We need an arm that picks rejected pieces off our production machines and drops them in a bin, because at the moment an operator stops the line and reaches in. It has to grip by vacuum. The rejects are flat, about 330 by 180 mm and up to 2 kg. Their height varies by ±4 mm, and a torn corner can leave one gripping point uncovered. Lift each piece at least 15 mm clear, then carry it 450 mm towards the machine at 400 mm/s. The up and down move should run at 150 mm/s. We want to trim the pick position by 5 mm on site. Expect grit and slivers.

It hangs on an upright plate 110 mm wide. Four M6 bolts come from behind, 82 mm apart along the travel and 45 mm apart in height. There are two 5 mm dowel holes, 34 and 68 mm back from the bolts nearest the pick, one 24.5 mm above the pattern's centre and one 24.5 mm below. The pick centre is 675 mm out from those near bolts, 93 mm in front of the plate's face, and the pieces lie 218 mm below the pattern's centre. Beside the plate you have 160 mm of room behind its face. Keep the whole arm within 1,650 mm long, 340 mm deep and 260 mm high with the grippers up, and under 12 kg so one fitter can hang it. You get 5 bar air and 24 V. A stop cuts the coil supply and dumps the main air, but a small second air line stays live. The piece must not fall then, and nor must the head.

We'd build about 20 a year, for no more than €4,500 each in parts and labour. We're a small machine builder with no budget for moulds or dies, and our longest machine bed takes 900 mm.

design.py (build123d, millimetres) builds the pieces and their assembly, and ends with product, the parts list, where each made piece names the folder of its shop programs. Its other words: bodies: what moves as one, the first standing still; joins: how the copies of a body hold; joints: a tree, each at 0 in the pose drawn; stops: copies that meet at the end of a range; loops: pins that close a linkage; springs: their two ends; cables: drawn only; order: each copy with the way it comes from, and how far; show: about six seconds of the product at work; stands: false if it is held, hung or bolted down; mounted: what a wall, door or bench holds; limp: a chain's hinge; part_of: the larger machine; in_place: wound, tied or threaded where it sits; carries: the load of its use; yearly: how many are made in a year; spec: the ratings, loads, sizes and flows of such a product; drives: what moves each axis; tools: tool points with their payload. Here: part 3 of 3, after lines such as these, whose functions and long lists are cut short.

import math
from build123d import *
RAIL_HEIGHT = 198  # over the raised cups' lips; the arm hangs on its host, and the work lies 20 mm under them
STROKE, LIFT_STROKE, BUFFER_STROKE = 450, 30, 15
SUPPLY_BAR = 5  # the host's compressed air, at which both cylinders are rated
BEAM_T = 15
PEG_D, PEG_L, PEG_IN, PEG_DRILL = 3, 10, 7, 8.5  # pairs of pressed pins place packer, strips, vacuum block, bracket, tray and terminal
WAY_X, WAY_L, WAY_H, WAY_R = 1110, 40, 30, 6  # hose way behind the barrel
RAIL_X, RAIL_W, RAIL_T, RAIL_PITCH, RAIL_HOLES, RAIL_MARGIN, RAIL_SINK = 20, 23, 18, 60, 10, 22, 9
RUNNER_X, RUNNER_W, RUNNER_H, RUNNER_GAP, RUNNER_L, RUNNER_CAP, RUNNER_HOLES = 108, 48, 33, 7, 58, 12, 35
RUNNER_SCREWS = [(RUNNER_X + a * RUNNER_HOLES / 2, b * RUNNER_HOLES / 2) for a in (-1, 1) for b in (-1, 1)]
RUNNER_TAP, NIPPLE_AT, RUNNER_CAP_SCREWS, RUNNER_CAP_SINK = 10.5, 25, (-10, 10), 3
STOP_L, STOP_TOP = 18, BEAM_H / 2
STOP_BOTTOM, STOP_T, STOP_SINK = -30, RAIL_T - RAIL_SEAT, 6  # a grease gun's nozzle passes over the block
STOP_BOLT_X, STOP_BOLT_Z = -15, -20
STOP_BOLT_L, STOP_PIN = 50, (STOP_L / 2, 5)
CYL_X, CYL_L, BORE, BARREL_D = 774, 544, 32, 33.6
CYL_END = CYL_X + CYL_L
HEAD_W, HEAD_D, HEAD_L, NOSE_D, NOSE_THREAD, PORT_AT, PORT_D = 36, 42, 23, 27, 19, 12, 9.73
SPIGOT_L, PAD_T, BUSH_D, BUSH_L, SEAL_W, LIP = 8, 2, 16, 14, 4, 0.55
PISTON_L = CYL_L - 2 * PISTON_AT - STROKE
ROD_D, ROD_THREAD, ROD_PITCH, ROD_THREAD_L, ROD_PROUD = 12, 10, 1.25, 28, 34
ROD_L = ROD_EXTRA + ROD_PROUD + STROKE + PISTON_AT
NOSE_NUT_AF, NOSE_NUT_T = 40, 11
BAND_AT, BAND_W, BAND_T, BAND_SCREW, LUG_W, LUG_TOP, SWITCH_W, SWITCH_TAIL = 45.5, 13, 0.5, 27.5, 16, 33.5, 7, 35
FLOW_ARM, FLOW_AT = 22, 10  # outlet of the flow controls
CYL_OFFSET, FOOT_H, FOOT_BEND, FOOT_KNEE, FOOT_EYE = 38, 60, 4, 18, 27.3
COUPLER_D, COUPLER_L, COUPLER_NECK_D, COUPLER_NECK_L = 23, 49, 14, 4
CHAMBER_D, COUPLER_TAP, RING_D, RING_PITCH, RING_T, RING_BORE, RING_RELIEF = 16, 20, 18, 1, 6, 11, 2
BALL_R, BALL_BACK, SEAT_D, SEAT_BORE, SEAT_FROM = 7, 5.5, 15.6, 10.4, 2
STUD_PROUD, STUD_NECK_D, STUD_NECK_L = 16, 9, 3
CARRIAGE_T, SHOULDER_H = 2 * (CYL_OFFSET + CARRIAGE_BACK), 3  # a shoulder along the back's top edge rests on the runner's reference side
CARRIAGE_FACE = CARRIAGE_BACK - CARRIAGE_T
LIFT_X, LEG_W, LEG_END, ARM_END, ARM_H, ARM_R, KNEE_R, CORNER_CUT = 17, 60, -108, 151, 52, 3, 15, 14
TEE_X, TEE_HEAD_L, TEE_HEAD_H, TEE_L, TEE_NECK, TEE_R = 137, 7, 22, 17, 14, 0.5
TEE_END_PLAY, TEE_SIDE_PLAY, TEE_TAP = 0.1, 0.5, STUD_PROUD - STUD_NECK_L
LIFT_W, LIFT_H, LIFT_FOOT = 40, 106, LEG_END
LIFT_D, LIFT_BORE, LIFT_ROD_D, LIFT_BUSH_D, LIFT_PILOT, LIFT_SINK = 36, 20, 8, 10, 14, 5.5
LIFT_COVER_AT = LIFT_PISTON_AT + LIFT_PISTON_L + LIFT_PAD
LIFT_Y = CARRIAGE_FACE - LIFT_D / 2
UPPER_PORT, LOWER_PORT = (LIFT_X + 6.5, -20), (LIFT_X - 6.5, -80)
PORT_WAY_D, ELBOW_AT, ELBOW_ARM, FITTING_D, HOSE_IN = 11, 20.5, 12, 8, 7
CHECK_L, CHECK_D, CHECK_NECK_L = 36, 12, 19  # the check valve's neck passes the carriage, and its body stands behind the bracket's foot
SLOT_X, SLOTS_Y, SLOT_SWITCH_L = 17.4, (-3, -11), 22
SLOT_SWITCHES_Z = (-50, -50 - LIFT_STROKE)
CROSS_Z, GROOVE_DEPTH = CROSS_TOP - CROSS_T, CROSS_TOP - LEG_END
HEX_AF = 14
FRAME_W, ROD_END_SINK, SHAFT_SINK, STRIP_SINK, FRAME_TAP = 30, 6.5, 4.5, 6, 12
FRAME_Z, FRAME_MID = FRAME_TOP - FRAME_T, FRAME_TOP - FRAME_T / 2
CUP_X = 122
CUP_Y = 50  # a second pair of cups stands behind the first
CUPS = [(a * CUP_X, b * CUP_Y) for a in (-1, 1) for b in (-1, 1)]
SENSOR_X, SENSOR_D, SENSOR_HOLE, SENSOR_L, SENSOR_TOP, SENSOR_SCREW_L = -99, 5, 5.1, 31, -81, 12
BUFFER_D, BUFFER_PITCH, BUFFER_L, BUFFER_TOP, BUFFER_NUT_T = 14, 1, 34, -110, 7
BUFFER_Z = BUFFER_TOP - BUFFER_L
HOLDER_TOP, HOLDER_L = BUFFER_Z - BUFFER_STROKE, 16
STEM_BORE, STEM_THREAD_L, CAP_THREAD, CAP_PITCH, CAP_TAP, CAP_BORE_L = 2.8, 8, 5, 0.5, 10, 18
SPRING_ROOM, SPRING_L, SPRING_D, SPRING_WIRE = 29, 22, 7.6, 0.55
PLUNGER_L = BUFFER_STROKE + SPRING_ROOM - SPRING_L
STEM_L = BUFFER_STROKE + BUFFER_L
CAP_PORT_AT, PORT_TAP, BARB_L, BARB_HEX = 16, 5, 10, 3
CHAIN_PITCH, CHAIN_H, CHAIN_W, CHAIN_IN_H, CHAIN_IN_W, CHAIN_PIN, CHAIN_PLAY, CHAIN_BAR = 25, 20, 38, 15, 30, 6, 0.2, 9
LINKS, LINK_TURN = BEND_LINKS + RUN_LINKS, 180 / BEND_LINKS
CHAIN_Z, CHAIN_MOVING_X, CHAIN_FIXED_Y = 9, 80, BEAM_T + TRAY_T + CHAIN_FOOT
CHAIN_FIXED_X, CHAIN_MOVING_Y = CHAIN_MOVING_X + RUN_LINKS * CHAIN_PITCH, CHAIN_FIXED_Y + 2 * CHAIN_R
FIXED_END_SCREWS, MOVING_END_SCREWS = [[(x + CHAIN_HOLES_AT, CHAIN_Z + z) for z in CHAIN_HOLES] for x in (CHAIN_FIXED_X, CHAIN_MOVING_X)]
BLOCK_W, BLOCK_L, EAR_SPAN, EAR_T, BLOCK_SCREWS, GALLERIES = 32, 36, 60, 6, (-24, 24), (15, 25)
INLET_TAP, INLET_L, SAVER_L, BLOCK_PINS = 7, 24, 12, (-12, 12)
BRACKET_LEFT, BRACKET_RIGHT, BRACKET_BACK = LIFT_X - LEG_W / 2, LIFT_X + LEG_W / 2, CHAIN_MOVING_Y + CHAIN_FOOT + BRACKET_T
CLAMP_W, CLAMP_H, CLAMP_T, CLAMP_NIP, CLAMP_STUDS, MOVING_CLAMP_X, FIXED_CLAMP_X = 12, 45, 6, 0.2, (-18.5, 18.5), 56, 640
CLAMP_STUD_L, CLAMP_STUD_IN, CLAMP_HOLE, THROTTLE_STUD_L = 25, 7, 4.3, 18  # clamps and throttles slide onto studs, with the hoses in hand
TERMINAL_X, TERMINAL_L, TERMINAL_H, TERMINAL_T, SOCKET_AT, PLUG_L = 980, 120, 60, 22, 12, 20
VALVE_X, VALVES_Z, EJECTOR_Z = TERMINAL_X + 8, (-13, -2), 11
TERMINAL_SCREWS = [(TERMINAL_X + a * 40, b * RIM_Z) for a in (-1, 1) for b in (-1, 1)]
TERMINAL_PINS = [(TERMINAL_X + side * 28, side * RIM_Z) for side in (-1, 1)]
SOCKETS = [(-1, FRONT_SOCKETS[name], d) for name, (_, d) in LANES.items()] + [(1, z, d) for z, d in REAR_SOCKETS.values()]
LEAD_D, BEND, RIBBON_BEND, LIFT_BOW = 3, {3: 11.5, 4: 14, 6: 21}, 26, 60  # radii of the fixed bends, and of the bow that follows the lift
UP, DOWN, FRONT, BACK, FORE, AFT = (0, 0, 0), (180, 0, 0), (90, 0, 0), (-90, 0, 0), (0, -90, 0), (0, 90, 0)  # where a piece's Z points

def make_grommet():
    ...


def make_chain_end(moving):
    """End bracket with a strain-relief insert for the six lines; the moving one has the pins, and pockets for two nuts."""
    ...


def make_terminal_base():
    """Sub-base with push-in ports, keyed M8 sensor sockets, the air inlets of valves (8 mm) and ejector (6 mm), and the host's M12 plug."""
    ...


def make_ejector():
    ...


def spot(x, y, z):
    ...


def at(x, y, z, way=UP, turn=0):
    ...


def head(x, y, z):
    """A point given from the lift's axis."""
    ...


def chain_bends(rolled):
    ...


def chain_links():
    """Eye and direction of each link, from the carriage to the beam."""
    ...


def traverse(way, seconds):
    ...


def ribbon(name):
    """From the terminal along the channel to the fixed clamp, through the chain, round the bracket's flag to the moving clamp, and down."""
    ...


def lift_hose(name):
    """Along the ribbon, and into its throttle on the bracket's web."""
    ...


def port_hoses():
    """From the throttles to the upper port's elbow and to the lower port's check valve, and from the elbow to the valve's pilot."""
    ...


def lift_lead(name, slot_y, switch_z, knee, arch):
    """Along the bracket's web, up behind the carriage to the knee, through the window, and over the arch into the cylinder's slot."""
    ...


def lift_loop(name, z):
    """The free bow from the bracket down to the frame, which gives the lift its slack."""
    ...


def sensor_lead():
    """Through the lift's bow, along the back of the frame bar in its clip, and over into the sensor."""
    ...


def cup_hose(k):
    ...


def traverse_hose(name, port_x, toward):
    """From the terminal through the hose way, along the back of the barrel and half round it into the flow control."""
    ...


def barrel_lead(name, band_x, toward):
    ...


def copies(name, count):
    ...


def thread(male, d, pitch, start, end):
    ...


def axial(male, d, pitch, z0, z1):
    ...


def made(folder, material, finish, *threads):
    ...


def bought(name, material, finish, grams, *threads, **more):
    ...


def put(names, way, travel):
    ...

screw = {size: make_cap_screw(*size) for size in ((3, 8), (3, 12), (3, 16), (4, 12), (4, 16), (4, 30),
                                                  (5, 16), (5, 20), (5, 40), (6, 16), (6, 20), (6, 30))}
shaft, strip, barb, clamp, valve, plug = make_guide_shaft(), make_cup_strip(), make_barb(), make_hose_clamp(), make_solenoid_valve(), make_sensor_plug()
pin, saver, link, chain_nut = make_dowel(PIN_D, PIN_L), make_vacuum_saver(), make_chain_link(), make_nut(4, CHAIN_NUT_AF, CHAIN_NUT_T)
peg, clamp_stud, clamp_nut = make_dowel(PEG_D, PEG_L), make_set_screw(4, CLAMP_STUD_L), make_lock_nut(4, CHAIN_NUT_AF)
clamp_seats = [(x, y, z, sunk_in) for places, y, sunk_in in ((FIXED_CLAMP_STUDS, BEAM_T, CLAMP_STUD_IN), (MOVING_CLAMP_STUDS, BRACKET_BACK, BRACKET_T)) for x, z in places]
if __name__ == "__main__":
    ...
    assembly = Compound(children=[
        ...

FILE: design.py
        at(CHAIN_MOVING_X, CHAIN_MOVING_Y, CHAIN_Z, UP, 180) * make_chain_end(True),  # Chain moving end-1
        *[at(*eye, UP, heading) * link for eye, heading in chain_links()],  # Chain link
        at(CHAIN_FIXED_X, CHAIN_FIXED_Y, CHAIN_Z) * make_chain_end(False),  # Chain fixed end-1
        *[at(x, CHAIN_FIXED_Y - CHAIN_IN_H / 2, z, BACK) * screw[4, 12] for x, z in FIXED_END_SCREWS],  # Chain screw
        *[at(x, BRACKET_BACK, z, BACK) * screw[4, 12] for x, z in MOVING_END_SCREWS],  # Chain screw
        *[at(x, CHAIN_MOVING_Y + CHAIN_IN_H / 2, z, FRONT) * chain_nut for x, z in MOVING_END_SCREWS],  # Chain nut
        *[at(x, y + CLAMP_T, z, way, turn) * clamp for x, y, z in ((FIXED_CLAMP_X, BEAM_T, 0), (MOVING_CLAMP_X, BRACKET_BACK, CHAIN_Z)) for way, turn in ((BACK, 180), (FRONT, 0))],  # Hose clamp
        *[at(x, y - sunk_in + CLAMP_STUD_L, z, BACK) * clamp_stud for x, y, z, sunk_in in clamp_seats],  # Clamp stud
        *[at(x, y + 2 * CLAMP_T, z, BACK) * clamp_nut for x, y, z, _ in clamp_seats],  # Clamp nut
        at(WAY_X, BEAM_T, 0, BACK) * make_grommet(),  # Grommet-1
        *[at(x, 2 * BEAM_T - PEG_IN, z, BACK) * peg for x, z in TERMINAL_PINS],  # Terminal pin
        at(TERMINAL_X, 2 * BEAM_T, 0, BACK, 180) * make_terminal_base(),  # Terminal base-1
        *[at(VALVE_X, 2 * BEAM_T + TERMINAL_T, z, BACK) * valve for z in VALVES_Z],  # Solenoid valve
        at(VALVE_X, 2 * BEAM_T + TERMINAL_T, EJECTOR_Z, BACK) * make_ejector(),  # Ejector-1
        *[at(x, 2 * BEAM_T + TERMINAL_T, z, BACK) * screw[4, 30] for x, z in TERMINAL_SCREWS],  # Terminal screw
        *[at(TERMINAL_X + side * TERMINAL_L / 2, 2 * BEAM_T + SOCKET_AT, z, AFT if side > 0 else FORE) * plug for side, z, d in SOCKETS if d == LEAD_D],  # Sensor plug
    ])

ALU, STEEL, STAINLESS, SHEET, BRASS = "aluminium 6061-T6", "free-cutting steel 11SMnPb30", "stainless steel 303", "stainless steel 304", "brass C360"
PLATE, ALU_SHEET, SPRING_STEEL = "structural steel S355", "aluminium 5052-H32", "stainless spring steel 301"
ANODISED, BRIGHT, NICKEL, RUBBER = "#bebeb4 anodised aluminium", "#c5c5ba stainless steel", "nickel", "black rubber"
# The air cushions take 0.46 J (5.7 kg at 0.4 m/s); their spears are left out of the drawn piston
LONG_CYLINDER = "round air cylinder, bore 32, stroke 450, rod extended 72, double acting, self-adjusting air cushions, magnetic piston, 1 MPa"
LIFT_CYLINDER = "block air cylinder, bore 20, stroke 30, double acting, magnetic piston, 0.7 MPa"
RUNNER = "linear guide ball runner block, size 25 low type, with steel scrapers"
STOP_BOLT = "stop bolt M8 x 50 with a bonded urethane tip 12 x 6, Shore A 90"
TERMINAL = "valve terminal 24 V 6 W: two five-port solenoid valves, ejector with its own inlet, latching valve, check valve, blow-off, filter and vacuum switch, M8 inputs, M12 plug"
COUPLER = "floating joint M10x1.25 for an air cylinder's rod, greased and sealed, 2.5 kN"
BUFFER = "level compensator for a suction cup, M14x1 body, stroke 15, inner spring 3 to 8 N, hollow rod in two plain bushes"
CHAIN = "energy chain, inside 15 x 30, pitch 25, R48, 15 links that snap open, end brackets with strain relief"
CUP = "flat suction cup 50, NBR, vulcanised on an M6 fitting"
PLUS_X, MINUS_X, PLUS_Y, MINUS_Y, PLUS_Z, MINUS_Z = [1, 0, 0], [-1, 0, 0], [0, 1, 0], [0, -1, 0], [0, 0, 1], [0, 0, -1]
BUFFERS = range(1, len(CUPS) + 1)
LONG_CASE = ["Barrel-1", "Front head-1", "Rear head-1", "Rod bush-1", "Rod seal-1", *copies("Impact pad", 2)]
LONG_PISTON = ["Piston rod-1", "Piston-1", *copies("Piston seal", 2), "Piston magnet-1", "Wear ring-1"]
LIFT_CASE = ["Lift body-1", "Lift cover-1", "Lift bush-1", "Lift rod seal-1", *copies("Lift pad", 2)]
LIFT_PISTON = ["Lift rod-1", "Lift piston-1", "Lift piston seal-1", "Lift magnet-1"]
RUNNER_PARTS = ["Runner-1", *copies("Ball row", 8), *copies("Runner cap", 2), *copies("Runner cap screw", 4), "Grease nipple-1"]
COUPLER_PARTS = ["Coupler housing-1", *copies("Coupler seat", 2), "Coupler stud-1", "Coupler seal-1", "Coupler ring-1"]
COUPLING = ["Rod nut-1", *COUPLER_PARTS, "Tee fitting-1", "Keeper screw-1"]
LOCATING_PINS = {"Tray pin": (2, "Rail beam-1"), "Packer pin": (2, "Cylinder beam-1"), "Terminal pin": (2, "Cylinder beam-1"),
                 "Bracket pin": (2, "Carriage-1"), "Strip pin": (4, "Frame bar-1"), "Block pin": (2, "Frame bar-1")}  # how many, and what they are pressed into
HOSE, LEAD = "#c4c4bc plastic", "#8c8c88 plastic"

product = {
    "name": "Scrap removal vacuum gripper arm",
    "yearly": 20,
    "pieces": {
        "Rail beam": made("rail_beam", ALU, ANODISED),
        "Cylinder beam": made("cylinder_beam", ALU, ANODISED),
        "Foot packer": made("foot_packer", ALU, ANODISED),
        "Cylinder foot": made("foot", "mild steel S235", NICKEL),
        "Stop block": made("stop_block", ALU, ANODISED, thread(False, 8, 1.25, (0, STOP_BOLT_Z, -STOP_T / 2), (STOP_L, STOP_BOLT_Z, -STOP_T / 2))),
        "Striker": made("striker", ALU, ANODISED),
        "Carriage": made("carriage", ALU, ANODISED),
        "Tee fitting": made("tee_fitting", "steel C45", NICKEL, thread(False, ROD_THREAD, ROD_PITCH, (TEE_L, 0, -CARRIAGE_T / 2), (TEE_L - TEE_TAP, 0, -CARRIAGE_T / 2))),
        "Crossbar": made("crossbar", ALU, ANODISED),
        "Guide sleeve": made("guide_sleeve", STAINLESS, BRIGHT),
        "Guide shaft": made("guide_shaft", "hardened shaft steel", "#d4d4ca polished steel"),
        "Lift rod end": made("lift_rod_end", STAINLESS, BRIGHT),
        "Frame bar": made("frame_bar", ALU, ANODISED),
        "Cup strip": made("cup_strip", PLATE, NICKEL),
        "Vacuum block": made("vacuum_block", ALU, ANODISED),
        "Hose bracket": made("hose_bracket", ALU_SHEET, ANODISED),
        "Chain tray": made("chain_tray", ALU_SHEET, ANODISED),
        "Hose clamp": made("hose_clamp", "acetal (POM)", "black plastic"),

        "Rail": bought("linear guide profile rail, size 25 low type, 584 long", "bearing steel 100Cr6", BRIGHT, 1560),
        "Runner": bought(RUNNER, "bearing steel 100Cr6", BRIGHT, 350,
                         *[thread(False, 6, 1, (x - RUNNER_X, z, RUNNER_H), (x - RUNNER_X, z, RUNNER_H - RUNNER_TAP)) for x, z in RUNNER_SCREWS],
                         *[thread(False, 3, 0.5, (side * RUNNER_L / 2, y, NIPPLE_AT), (side * (RUNNER_L / 2 - RUNNER_TAP), y, NIPPLE_AT))
                           for side in (-1, 1) for y in RUNNER_CAP_SCREWS]),
        "Ball row": bought(RUNNER, "bearing steel 100Cr6", BRIGHT, 2.7),  # single balls that circulate through the caps
        "Runner cap": bought(RUNNER, "acetal (POM)", "black plastic", 16, thread(False, 6, 0.75, (RUNNER_CAP / 2, 0, NIPPLE_AT), (RUNNER_CAP / 2 - 7, 0, NIPPLE_AT))),
        "Runner cap screw": bought(RUNNER, "steel C45", "blackened steel", 1.3, axial(True, 3, 0.5, 0, -16)),
        "Grease nipple": bought(RUNNER, BRASS, NICKEL, 4, axial(True, 6, 0.75, 0, -5)),
        "Stop bolt": bought(STOP_BOLT, "steel C45", "blackened steel", 22, axial(True, 8, 1.25, 0, -STOP_BOLT_L)),
        "Stop tip": bought(STOP_BOLT, "TPU", RUBBER, 0.8),
        "Barrel": bought(LONG_CYLINDER, SHEET, BRIGHT, 324),
        **{name: bought(LONG_CYLINDER, ALU, ANODISED, grams, axial(True, NOSE_D, 2, 0, -NOSE_THREAD),
                        thread(False, PORT_D, 0.907, (0, -HEAD_W / 2, PORT_AT), (0, 8 - HEAD_W / 2, PORT_AT))) for name, grams in (("Front head", 93), ("Rear head", 105))},
        "Rod bush": bought(LONG_CYLINDER, "sintered bronze", "bronze", 8),
        "Rod seal": bought(LONG_CYLINDER, "rubber NBR", RUBBER, 0.6),

        "Impact pad": bought(LONG_CYLINDER, "TPU", "#c8b878 plastic", 0.8),
        "Piston rod": bought(LONG_CYLINDER, STAINLESS, BRIGHT, 552, axial(True, ROD_THREAD, ROD_PITCH, 0, -ROD_THREAD_L), axial(True, 8, 1.25, ROD_L, ROD_L + PISTON_L)),
        "Piston": bought(LONG_CYLINDER, ALU, "aluminium", 42, axial(False, 8, 1.25, 0, PISTON_L)),
        "Piston seal": bought(LONG_CYLINDER, "rubber NBR", RUBBER, 1.5),
        "Piston magnet": bought(LONG_CYLINDER, "ferrite", "dark grey plastic", 6),
        "Wear ring": bought(LONG_CYLINDER, "PTFE", "white plastic", 1.5),
        "Nose nut": bought("cylinder mounting nut M27x2", "mild steel S235", NICKEL, 68, axial(False, NOSE_D, 2, 0, NOSE_NUT_T)),
        "Coupler housing": bought(COUPLER, STEEL, NICKEL, 93, axial(False, ROD_THREAD, ROD_PITCH, 0, COUPLER_TAP), axial(False, RING_D, RING_PITCH, COUPLER_L, COUPLER_L - RING_T)),
        "Coupler stud": bought(COUPLER, "alloy steel 42CrMo4", NICKEL, 24, axial(True, ROD_THREAD, ROD_PITCH, BALL_R + RING_T + STUD_NECK_L, BALL_R + RING_T + STUD_PROUD)),
        "Coupler seat": bought(COUPLER, "phosphor bronze", "bronze", 4),
        "Coupler seal": bought(COUPLER, "rubber NBR", RUBBER, 0.1),
        "Coupler ring": bought(COUPLER, STEEL, NICKEL, 7, axial(True, RING_D, RING_PITCH, 0, RING_T)),
        "Flow control": bought("meter-out flow control, swivel elbow, G1/8 to 6 mm push-in", BRASS, NICKEL, 20, axial(True, PORT_D, 0.907, 0, -6)),
        "Switch band": bought("switch band clip for a 32 mm round cylinder", SHEET, BRIGHT, 10,
                              thread(False, 4, 0.7, (BAND_SCREW, SWITCH_W / 2, 0), (BAND_SCREW, SWITCH_W, 0)), flexible=True),
        "Barrel switch": bought("magnetic cylinder switch 24 V PNP 10 mA, band type, with lead", "PBT-GF30", "#bebeb4 plastic", 8),
        "Lift body": bought(LIFT_CYLINDER, ALU, ANODISED, 325, axial(False, LIFT_BORE + 2, 1, LIFT_H, LIFT_COVER_AT),
                            *[thread(False, 5, 0.8, (x - LIFT_X, side * LIFT_D / 2, z - LIFT_FOOT), (x - LIFT_X, side * (LIFT_D / 2 - 6), z - LIFT_FOOT))
                              for x, z in (UPPER_PORT, LOWER_PORT) for side in (-1, 1)]),
        "Lift cover": bought(LIFT_CYLINDER, ALU, "aluminium", 12, axial(True, LIFT_BORE + 2, 1, LIFT_H - LIFT_COVER_AT - 1, 0)),
        "Lift bush": bought(LIFT_CYLINDER, "sintered bronze", "bronze", 3),
        "Lift rod seal": bought(LIFT_CYLINDER, "rubber NBR", RUBBER, 0.4),
        "Lift pad": bought(LIFT_CYLINDER, "TPU", "#c8b878 plastic", 0.6),
        "Lift rod": bought(LIFT_CYLINDER, STAINLESS, BRIGHT, 33, axial(True, 6, 1, 0, -7)),
        "Lift piston": bought(LIFT_CYLINDER, ALU, "aluminium", 16),
        "Lift piston seal": bought(LIFT_CYLINDER, "rubber NBR", RUBBER, 0.8),
        "Lift magnet": bought(LIFT_CYLINDER, "ferrite", "dark grey plastic", 2),
        "Port plug": bought("blanking plug M5 with seal", "steel C45", "blackened steel", 2, axial(True, 5, 0.8, 0, -4)),
        "Lift elbow": bought("long swivel elbow with two outlets, M5 to 4 mm push-in", BRASS, NICKEL, 11, axial(True, 5, 0.8, 0, -4)),
        "Lift check": bought("pilot check valve M5 to 4 mm push-in, with swivel pilot arm for 4 mm hose and seal", BRASS, NICKEL, 18, axial(True, 5, 0.8, 0, -4)),
        "Lift flow control": bought("in-line meter-out flow control, 4 mm push-in", "PBT-GF30", "light grey plastic", 6),
        "Lift switch": bought("magnetic cylinder switch 24 V PNP 10 mA, for a 4 mm C-slot, with clamp screw and lead", "PBT-GF30", "black plastic", 1),
        "Guide bush": bought("self-lubricating plain linear bush 8 x 15 x 24, bronze with graphite plugs, bore D7, outside r6, greased", "phosphor bronze", "bronze", 24),
        "Snap ring": bought("shaft snap ring (circlip) SW18", "spring steel", "blackened steel", 1, flexible=True),
        "Part sensor": bought("diffuse photoelectric sensor, 5 mm barrel, 24 V PNP 15 mA, range 60 mm, with lead", STAINLESS, BRIGHT, 8),
        "Sensor set screw": bought("set screw M4x12 with nylon tip", SHEET, BRIGHT, 1, axial(True, 4, 0.7, 0, -SENSOR_SCREW_L)),
        "Lead clip": bought("P-clip for a 3 mm lead, M3", "PA6", "black plastic", 0.2),
        "Buffer body": bought(BUFFER, BRASS, NICKEL, 27, axial(True, BUFFER_D, BUFFER_PITCH, 0, BUFFER_L)),
        "Plunger bush": bought(BUFFER, "sintered bronze", "bronze", 1.3),
        "Stem bush": bought(BUFFER, "sintered bronze", "bronze", 0.6),
        "Buffer spring": bought(BUFFER, SPRING_STEEL, BRIGHT, 0.4),
        "Buffer rod": bought(BUFFER, "stainless steel 420", BRIGHT, 14, axial(True, 6, 1, 0, -STEM_THREAD_L), axial(True, CAP_THREAD, CAP_PITCH, STEM_L, STEM_L + STEM_THREAD_L)),
        "Buffer cap": bought(BUFFER, ALU, ANODISED, 6, axial(False, CAP_THREAD, CAP_PITCH, 0, CAP_TAP),
                             thread(False, 5, 0.8, (0, HEX_AF / 2, CAP_PORT_AT), (0, HEX_AF / 2 - PORT_TAP, CAP_PORT_AT))),
        "Cup holder": bought("cup adaptor M6 for a level compensator", ALU, ANODISED, 6, axial(False, 6, 1, 0, -HOLDER_L)),
        "Cup fitting": bought(CUP, ALU, NICKEL, 13, axial(True, 6, 1, 0, 7)),
        "Suction cup": bought(CUP, "rubber NBR", "#646462 rubber", 6),
        "Barb": bought("hose barb M5 with seal, for 4 mm hose", BRASS, NICKEL, 1.5, axial(True, 5, 0.8, 0, -3.5)),
        "Vacuum saver": bought("vacuum saving valve M5 with seal, 0.4 mm bleed", BRASS, NICKEL, 5, axial(True, 5, 0.8, 0, -3.5), axial(False, 5, 0.8, SAVER_L, SAVER_L - PORT_TAP)),
        "Vacuum fitting": bought("straight push-in fitting M6 to 6 mm, with seal", BRASS, NICKEL, 7, axial(True, 6, 1, 0, -5)),
        **{name: bought(CHAIN, "PA6-GF30", "black plastic", grams) for name, grams in (("Chain link", 7), ("Chain moving end", 18), ("Chain fixed end", 15))},
        "Grommet": bought("grommet strip for a 7 mm plate, cut to length", "rubber EPDM", RUBBER, 2),
        "Terminal base": bought(TERMINAL, "PBT-GF30", "#a8a8a2 plastic", 190,
                                *[thread(False, 8, 1, (-side * TERMINAL_L / 2, z, SOCKET_AT), (-side * (TERMINAL_L / 2 - 8), z, SOCKET_AT)) for side, z, d in SOCKETS if d == LEAD_D]),
        "Solenoid valve": bought(TERMINAL, "aluminium A380", "light grey plastic", 45),
        "Ejector": bought(TERMINAL, "PBT-GF30", "dark grey plastic", 60),
        "Sensor plug": bought("keyed M8 plug, 3 poles, 30 V 3 A", "PA6", "black plastic", 4, axial(True, 8, 1, 0, -6)),
        **{name: {"bought": size} for name, size in {
            "Dowel": "ISO2338 5x30", "Stop dowel": "ISO2338 4x12", "Cup seal": "ORING 6x1",
            "Clamp stud": f"ISO4026 M4x{CLAMP_STUD_L}", "Throttle stud": f"STUD M3x{THROTTLE_STUD_L}"}.items()},
        **{name: {"bought": f"ISO2338 {PEG_D}x{PEG_L}"} for name in LOCATING_PINS},
        **{name: {"bought": size, "finish": NICKEL} for name, size in {
            "Stop nut": "ISO4032 M8", "Rod nut": "ISO4032 M10x1.25", "Chain nut": "ISO4032 M4", "Buffer nut": "ISO4035 M14x1",
            "Clamp nut": "ISO10511 M4", "Throttle nut": "ISO10511 M3"}.items()},
        **{name: {"bought": f"ISO4762 {size}", "finish": NICKEL} for name, size in {
            "Front foot screw": "M6x16", "Rear foot screw": "M6x30", "Lift screw": "M5x40"}.items()},
        **{name: {"bought": f"ISO4762 {size}", "finish": "blackened steel"} for name, size in {
            "Lap screw": "M5x16", "Rail screw": "M6x20", "Stop block screw": "M5x20", "Band screw": "M4x12", "Carriage screw": "M6x16", "Crossbar screw": "M5x16",
            "Rod end screw": "M6x16", "Shaft screw": "M4x12", "Strip screw": "M3x12", "Vacuum block screw": "M4x16", "Bracket screw": "M4x12",
            "Striker screw": "M4x30", "Tray screw": "M4x12", "Chain screw": "M4x12", "Terminal screw": "M4x30", "Keeper screw": "M4x12", "Lead clip screw": "M3x8"}.items()},
    },
    "bodies": {
        "beam": ["Rail beam-1"],
        # Piston, rod and coupler travel with the carriage, but float 0.7 mm across it and swivel 2 degrees
        "carriage": ["Carriage-1", *RUNNER_PARTS, *copies("Carriage screw", 4), *LONG_PISTON, *COUPLING, *LIFT_CASE, *copies("Lift screw", 2), *copies("Port plug", 2),
                     "Lift elbow-1", "Lift check-1", *copies("Lift switch", 2), "Crossbar-1", *copies("Crossbar screw", 2), *copies("Guide sleeve", 2),
                     *copies("Guide bush", 2), *copies("Snap ring", 4), "Striker-1", *copies("Striker screw", 2), "Stop dowel-2",
                     "Hose bracket-1", *copies("Bracket screw", 2), *copies("Bracket pin", 2), *copies("Lift flow control", 2), *copies("Throttle stud", 4),
                     *copies("Throttle nut", 4), "Hose clamp-3", "Hose clamp-4", *copies("Clamp stud", 4)[2:], *copies("Clamp nut", 4)[2:],
                     "Chain moving end-1", "Chain screw-3", "Chain screw-4", *copies("Chain nut", 2)],
        "frame": ["Frame bar-1", *LIFT_PISTON, "Lift rod end-1", "Rod end screw-1", *copies("Guide shaft", 2), *copies("Shaft screw", 2), *copies("Cup strip", 2),
                  *copies("Strip screw", 4), "Part sensor-1", "Sensor set screw-1", *copies("Buffer body", 4), *copies("Buffer nut", 8), *copies("Buffer spring", 4),
                  *copies("Plunger bush", 4), *copies("Stem bush", 4), *copies("Vacuum saver", 4), *copies("Strip pin", 4), *copies("Block pin", 2),
                  "Vacuum block-1", *copies("Vacuum block screw", 2), *copies("Barb", 8)[4:], "Vacuum fitting-1", "Lead clip-1", "Lead clip screw-1"],
        **{f"buffer {k}": [f"{name}-{k}" for name in ("Buffer rod", "Buffer cap", "Cup holder", "Cup seal", "Cup fitting", "Suction cup", "Barb")] for k in BUFFERS},
        **{f"link {k + 1}": [name] for k, name in enumerate(copies("Chain link", LINKS))},
    },
    "joins": [
        *[[name, "Rail beam-1", "press"] for name in (*copies("Dowel", 2), "Stop dowel-1")], ["Stop dowel-2", "Carriage-1", "press"],
        *[[name, seat, "press"] for kind, (count, seat) in LOCATING_PINS.items() for name in copies(kind, count)],
        *[[name, "Hose bracket-1", "press"] for name in copies("Throttle stud", 4)],
        *[[f"Guide bush-{k}", f"Guide sleeve-{k}", "press"] for k in (1, 2)],
        *[[name, "Barrel-1", "clamp"] for name in copies("Switch band", 2)],
        *[[f"Snap ring-{k + 1}", f"Guide sleeve-{k % 2 + 1}", "snap"] for k in range(4)],
        *[["Barrel-1", name, "crimp"] for name in ("Front head-1", "Rear head-1")],  # rolled into a groove in each head
        ["Rod bush-1", "Front head-1", "press"], ["Lift bush-1", "Lift body-1", "press"],
        *[[f"{name}-{k}", f"Buffer body-{k}", "press"] for k in BUFFERS for name in ("Plunger bush", "Stem bush")],
        ["Impact pad-1", "Front head-1", "glue"], ["Impact pad-2", "Rear head-1", "glue"], ["Lift pad-2", "Lift cover-1", "glue"], ["Stop tip-1", "Stop bolt-1", "glue"],
        *[[name, "Lift body-1", "clamp"] for name in copies("Lift switch", 2)],  # each is jacked against its slot's lips by its own screw
        *[[f"Cup holder-{k}", f"Buffer rod-{k}", "glue"] for k in BUFFERS],  # a removable thread sealant
    ],
    "joints": [
        {"name": "traverse", "type": "slide", "on": "beam", "moves": "carriage", "at": spot(RUNNER_X, -RAIL_T, 0), "axis": PLUS_X, "range": [0, STROKE]},
        {"name": "lift", "type": "slide", "on": "carriage", "moves": "frame", "at": spot(*head(0, 0, CROSS_Z)), "axis": MINUS_Z, "range": [0, LIFT_STROKE]},
        # The buffers' rods can also turn as far as their hoses let them
        *[{"name": f"buffer {k}", "type": "slide", "on": "frame", "moves": f"buffer {k}", "at": spot(*head(x, y, BUFFER_Z)), "axis": PLUS_Z,
           "range": [0, BUFFER_STROKE]} for k, (x, y) in zip(BUFFERS, CUPS)],
        *[{"name": f"chain {k + 1}", "type": "hinge", "on": f"link {k}" if k else "carriage", "moves": f"link {k + 1}", "at": spot(*eye), "axis": PLUS_Z,
           "range": [-round(bend), round(LINK_TURN - bend)], "limp": True} for k, ((eye, _), bend) in enumerate(zip(chain_links(), chain_bends(0)))],
    ],
    "loops": [{"between": ["beam", f"link {LINKS}"], "at": spot(CHAIN_FIXED_X, CHAIN_FIXED_Y, CHAIN_Z), "axis": PLUS_Z}],
    "stops": [
        {"joint": "traverse", "at": 0, "between": ["Striker-1", "Stop tip-1"]},
        {"joint": "traverse", "at": 0, "between": ["Piston-1", "Impact pad-1"]},
        {"joint": "traverse", "at": STROKE, "between": ["Piston-1", "Impact pad-2"]},
        {"joint": "lift", "at": 0, "between": ["Lift piston-1", "Lift pad-2"]},
        {"joint": "lift", "at": LIFT_STROKE, "between": ["Lift piston-1", "Lift pad-1"]},
        *[{"joint": f"buffer {k}", "at": end, "between": [f"{name}-{k}", f"Buffer body-{k}"]} for k in BUFFERS for end, name in ((0, "Buffer cap"), (BUFFER_STROKE, "Cup holder"))],
    ],
    "springs": [
        *[{"copy": f"Buffer spring-{k}", "from": [f"buffer {k}", spot(*head(x, y, HOLDER_TOP + PLUNGER_L))],
           "to": ["frame", spot(*head(x, y, BUFFER_Z + SPRING_ROOM))]} for k, (x, y) in zip(BUFFERS, CUPS)],
    ],
    "drives": [  # at 0.5 MPa: rated on the rod side, peak on the full bore
        {"joint": "traverse", "by": ["Barrel-1", "Piston-1"], "rated": 346, "peak": 402, "speed": 400},
        {"joint": "lift", "by": ["Lift body-1", "Lift piston-1"], "rated": 132, "peak": 157, "speed": 150},
    ],
    "tools": [{"on": "Frame bar-1", "at": spot(*head(0, 0, -RAIL_HEIGHT)), "payload_kg": 2}],
    # Air: 0.5 MPa from the host's filter; the valves' 8 mm inlet lies behind its soft-start dump valve, the ejector's 6 mm inlet ahead of it.
    # Both 24 V rails are PELV, each behind a 1 A fuse in the host's cabinet.
    # 24 V coil rail, 0.15 A, from the host by the M12 plug: traverse valve, lift valve, ejector and blow-off coils, wired inside the terminal.
    # 24 V sensor rail, 0.1 A, by the same plug: four cylinder switches and the part sensor (three-core leads, M8 plugs), and the ejector's vacuum switch.
    # Traverse valve: hoses "extend" and "retract"; inputs "is out" and "is home". Lift valve: hoses "lower" and "raise"; inputs "is down" and "is up".
    # Ejector (0.7 mm nozzle, 12 l/min): hose "vacuum" to the vacuum block, and from there a saving valve and a hose to each cup; input "sensor" sees the piece.
    # A cup that misses the piece bleeds 1.5 l/min, so the others keep their grip.
    # Both axes can crush a finger, so the arm works inside the host's guard. Its door and stop button cut the coil rail and dump the air;
    # the pilot check on the lift cylinder's lower port holds the frame up once the upper port has vented, and the ejector, whose valve latches, keeps drawing on the piece.
    # Polyurethane hoses and chain-grade leads lie side by side in the chain, which bends them to 8 diameters of the thickest.
    "cables": [
        {"d": 6, "finish": HOSE, "through": traverse_hose("retract", CYL_X + PORT_AT, 1)},
        {"d": 6, "finish": HOSE, "through": traverse_hose("extend", CYL_END - PORT_AT, -1)},
        {"d": LEAD_D, "finish": LEAD, "through": barrel_lead("is out", CYL_X + BAND_AT, 1)},
        {"d": LEAD_D, "finish": LEAD, "through": barrel_lead("is home", CYL_END - BAND_AT, -1)},
        *[{"d": 4, "finish": HOSE, "through": hose} for hose in (lift_hose("lower"), lift_hose("raise"), *port_hoses())],
        {"d": LEAD_D, "finish": LEAD, "through": lift_lead("is up", SLOTS_Y[0], SLOT_SWITCHES_Z[0], -9, 11)},
        {"d": LEAD_D, "finish": LEAD, "through": lift_lead("is down", SLOTS_Y[1], SLOT_SWITCHES_Z[1], -7, 18)},
        {"d": LEAD_D, "finish": LEAD, "through": sensor_lead()},
        {"d": 6, "finish": HOSE, "through": ribbon("vacuum") + lift_loop("vacuum", FRAME_MID) + [["frame", spot(*head(0, FRAME_W / 2 + BLOCK_L + 6, FRAME_MID)), MINUS_Y]]},
        *[{"d": 4, "finish": HOSE, "through": cup_hose(k)} for k in range(len(CUPS))],
    ],
    # The screws of carriage, frame, feet and tray, the lift's rod end and the coupler's stud, which is run to the end of its thread, take medium threadlocker.
    # The clamps' studs are set to height with high-strength threadlocker.
    # Rail, carriage, crossbar and lift cylinder are each pressed to their shoulder or floor before their screws are tightened.
    # Hoses and leads have no steps of their own: they go in before the lead clip and the outer clamp halves are tightened
    "order": [
        {"put": ["Rail beam-1"]},
        put(copies("Dowel", 2) + copies("Tray pin", 2), PLUS_Y, 20),
        {"group": "rear beam", "steps": [{"put": ["Cylinder beam-1"]}, put(copies("Packer pin", 2), MINUS_Y, 20), put(copies("Terminal pin", 2), PLUS_Y, 20)]},
        put("@rear beam", PLUS_Y, 30), put(copies("Lap screw", 4), PLUS_Y, 30), put("Grommet-1", PLUS_Y, 25),
        put("Rail-1", MINUS_Y, 30), put(copies("Rail screw", RAIL_HOLES), MINUS_Y, 40), put(RUNNER_PARTS, MINUS_X, 160),
        {"group": "stop", "steps": [{"put": ["Stop block-1"]}, put(["Stop bolt-1", "Stop tip-1"], PLUS_X, 40), put("Stop nut-1", MINUS_X, 25)]},
        put("Stop dowel-1", MINUS_Y, 20), put("@stop", MINUS_Y, 30), put(copies("Stop block screw", 2), MINUS_Y, 40),
        {"group": "crossbar", "steps": [
            {"put": ["Crossbar-1"]},
            *[step for k in (1, 2) for step in (
                {"group": f"sleeve {k}", "steps": [{"put": [f"Guide sleeve-{k}"]}, put(f"Guide bush-{k}", PLUS_Z, 30), put(f"Snap ring-{k}", PLUS_Z, 10)]},
                put(f"@sleeve {k}", PLUS_Z, 35), put(f"Snap ring-{k + 2}", MINUS_Z, 10))]]},
        {"group": "frame", "steps": [
            {"put": ["Frame bar-1"]},
            put(copies("Block pin", 2), PLUS_Y, 20), put(copies("Strip pin", 4), PLUS_Z, 20),
            put(copies("Guide shaft", 2), PLUS_Z, 20), put(copies("Shaft screw", 2), MINUS_Z, 25),
            put(copies("Cup strip", 2), PLUS_Z, 20), put(copies("Strip screw", 4), MINUS_Z, 25),
            put("Part sensor-1", PLUS_Z, 30), put("Sensor set screw-1", PLUS_Y, 20), put("Lead clip-1", PLUS_Y, 15), put("Lead clip screw-1", PLUS_Y, 15),
            put("Vacuum block-1", PLUS_Y, 20), put(copies("Vacuum block screw", 2), PLUS_Y, 50), put("Vacuum fitting-1", PLUS_Y, 15),
            *[put(names, way, 20) for pairs in (copies("Vacuum saver", 4), copies("Barb", 8)[4:]) for names, way in ((pairs[:2], MINUS_X), (pairs[2:], PLUS_X))],
            *[step for k in BUFFERS for step in (
                {"group": f"buffer {k}", "steps": [
                    {"put": [f"{name}-{k}" for name in ("Buffer body", "Plunger bush", "Stem bush", "Buffer spring", "Buffer rod", "Buffer cap")]},
                    put(f"Buffer nut-{k + 4}", MINUS_Z, 50)]},
                put(f"@buffer {k}", PLUS_Z, 45))],
            put(copies("Buffer nut", 4), MINUS_Z, 40), put(copies("Cup holder", 4), MINUS_Z, 20), put(copies("Barb", 4), PLUS_Y, 15), put(copies("Cup seal", 4), MINUS_Z, 10),
            *[put([f"Cup fitting-{k}", f"Suction cup-{k}"], MINUS_Z, 15) for k in BUFFERS]]},
        {"group": "head", "steps": [
            {"put": ["Carriage-1"]},
            put(["Stop dowel-2", *copies("Bracket pin", 2)], PLUS_Y, 20), put("Striker-1", PLUS_Y, 20), put(copies("Striker screw", 2), PLUS_Y, 40),
            put("@crossbar", MINUS_Z, 30), put(copies("Crossbar screw", 2), MINUS_Z, 35),
            put(LIFT_CASE + LIFT_PISTON, PLUS_Z, 150), put(copies("Lift screw", 2), MINUS_Y, 55), put(copies("Port plug", 2), MINUS_Y, 15),
            put("Lift elbow-1", PLUS_Y, 30), put(copies("Lift switch", 2), PLUS_Z, 90), put("Lift rod end-1", MINUS_Z, 20),
            put("@frame", MINUS_Z, 90), put("Rod end screw-1", MINUS_Z, 30)]},
        put("@head", MINUS_Y, 130), put(copies("Carriage screw", 4), MINUS_Y, 30),
        {"group": "coupler", "steps": [{"put": COUPLER_PARTS}, put("Tee fitting-1", MINUS_X, 20)]},
        {"group": "drive", "steps": [
            {"put": LONG_CASE + LONG_PISTON},
            put("Cylinder foot-1", MINUS_X, 600), put("Nose nut-1", MINUS_X, 600), put("Cylinder foot-2", PLUS_X, 30), put("Nose nut-2", PLUS_X, 50),
            put("Rod nut-1", MINUS_X, 35), put("@coupler", MINUS_X, 30), put(copies("Flow control", 2), MINUS_Y, 20),
            {"put": copies("Switch band", 2), "in_place": "opened"},
            put("Barrel switch-1", PLUS_X, 25), put("Barrel switch-2", MINUS_X, 25), put(copies("Band screw", 2), MINUS_Y, 25)]},
        put("Foot packer-1", MINUS_Y, 20), put("@drive", MINUS_Y, 70), put(copies("Front foot screw", 2) + copies("Rear foot screw", 2), MINUS_Y, 70),
        put("Keeper screw-1", PLUS_Z, 25),
        put("Chain tray-1", PLUS_Y, 20), put(copies("Tray screw", 3), PLUS_Y, 20),
        {"group": "bracket", "steps": [
            {"put": ["Hose bracket-1"]},
            put(copies("Throttle stud", 2), MINUS_Z, 25), put(copies("Throttle stud", 4)[2:], PLUS_Z, 25),
            put("Lift flow control-1", PLUS_Z, 20), put(copies("Throttle nut", 2), PLUS_Z, 15),
            put("Lift flow control-2", MINUS_Z, 20), put(copies("Throttle nut", 4)[2:], MINUS_Z, 15)]},
        put("@bracket", PLUS_Y, 170), put(copies("Bracket screw", 2), PLUS_Y, 20), put("Lift check-1", PLUS_Y, 30),
        {"group": "chain", "steps": [
            {"put": ["Chain moving end-1"]}, put(copies("Chain nut", 2), MINUS_Y, 25),
            *[{"put": [name], "in_place": "opened"} for name in (*copies("Chain link", LINKS), "Chain fixed end-1")]]},
        put("@chain", PLUS_Z, 50), put(copies("Chain screw", 4), PLUS_Y, 35),
        put(["Terminal base-1", *copies("Solenoid valve", 2), "Ejector-1"], PLUS_Y, 20), put(copies("Terminal screw", 4), PLUS_Y, 45),
        put(copies("Sensor plug", 3), MINUS_X, 15), put(["Sensor plug-4", "Sensor plug-5"], PLUS_X, 15),
        put(copies("Clamp stud", 4), PLUS_Y, 20),
        put(["Hose clamp-1", "Hose clamp-3"], PLUS_Y, 25), put(["Hose clamp-2", "Hose clamp-4"], PLUS_Y, 20), put(copies("Clamp nut", 4), PLUS_Y, 15),
    ],
    "show": [  # seat the cups, lift the reject, carry it to the bin, lower and release it, and return
        {"move": {"lift": LIFT_STROKE - 10}, "seconds": 0.4},
        {"move": {"lift": LIFT_STROKE, **{f"buffer {k}": 10 for k in BUFFERS}}, "seconds": 0.4},
        {"move": {"lift": LIFT_STROKE - 10, **{f"buffer {k}": 0 for k in BUFFERS}}, "seconds": 0.4},
        {"move": {"lift": 0}, "seconds": 0.4},
        *traverse(1, 1.8),
        {"move": {"lift": LIFT_STROKE}, "seconds": 0.5},
        {"move": {"lift": 0}, "seconds": 0.5},
        *traverse(-1, 1.8),
    ],
    "carries": [{"on": copies("Cup fitting", 4), "newtons": 20}],
    "stands": False,
    "mounted": ["Rail beam-1", "Cylinder beam-1"],
    "part_of": "production machine with a reject station",
    "spec": {
        "size": [1495, None, 233],
        "grams": 8900,  # an estimate: 8.3 kg for the arm, 0.6 kg for valve terminal and fittings
        "volts": 24,
        "loads": [  # each cylinder stalled, the lift on one cup alone; a knock on a cup; a tug on the hoses
            {"joint": "traverse", "newtons": 402}, {"on": "Buffer body-1", "newtons": 157, "way": PLUS_Z},
            {"on": "Cup fitting-1", "newtons": 100, "way": PLUS_X}, {"on": "Hose clamp-4", "newtons": 100, "way": PLUS_X}],
        "flows": [
            # The host's compressed air: through the rear flow control into the long cylinder, and through the check valve under the lift's piston
            {"of": "air", "bar": SUPPLY_BAR, "in": spot(CYL_END - PORT_AT - HOSE_IN, -CYL_OFFSET - HEAD_W / 2 - FLOW_AT, 0),
             "out": spot(CYL_END - PORT_AT, -CYL_OFFSET - BUSH_D / 2, 0), "bore": 2.5},
            {"of": "air", "bar": SUPPLY_BAR, "in": spot(LOWER_PORT[0], CARRIAGE_FACE + CHECK_L / 2, LOWER_PORT[1]),
             "out": spot(LOWER_PORT[0], LIFT_Y + LIFT_BORE / 4, LOWER_PORT[1]), "bore": 1.5},
            # Vacuum: from a cup up its buffer, and through the vacuum block; the 0.6 bar lie below the atmosphere's
            {"of": "air", "bar": 0.6, "in": spot(*head(*CUPS[0], HOLDER_TOP - HOLDER_L / 2)), "out": spot(*head(-CUP_X, HEX_AF / 2 - CUP_Y, BUFFER_TOP + CAP_PORT_AT)), "bore": 1.5},
            {"of": "air", "bar": 0.6, "in": spot(*head(BLOCK_W / 2 + SAVER_L, FRAME_W / 2 + GALLERIES[0], FRAME_MID)),
             "out": spot(*head(0, FRAME_W / 2 + BLOCK_L + 3, FRAME_MID)), "bore": 1.5}],
        "work": [{"drive": "traverse", "by": "fluid", "out": "traverse", "travel": STROKE, "newtons": 60, "rated": 346},
                 {"drive": "lift", "by": "fluid", "out": "lift", "travel": LIFT_STROKE, "newtons": 35, "rated": 132}],
    },
}
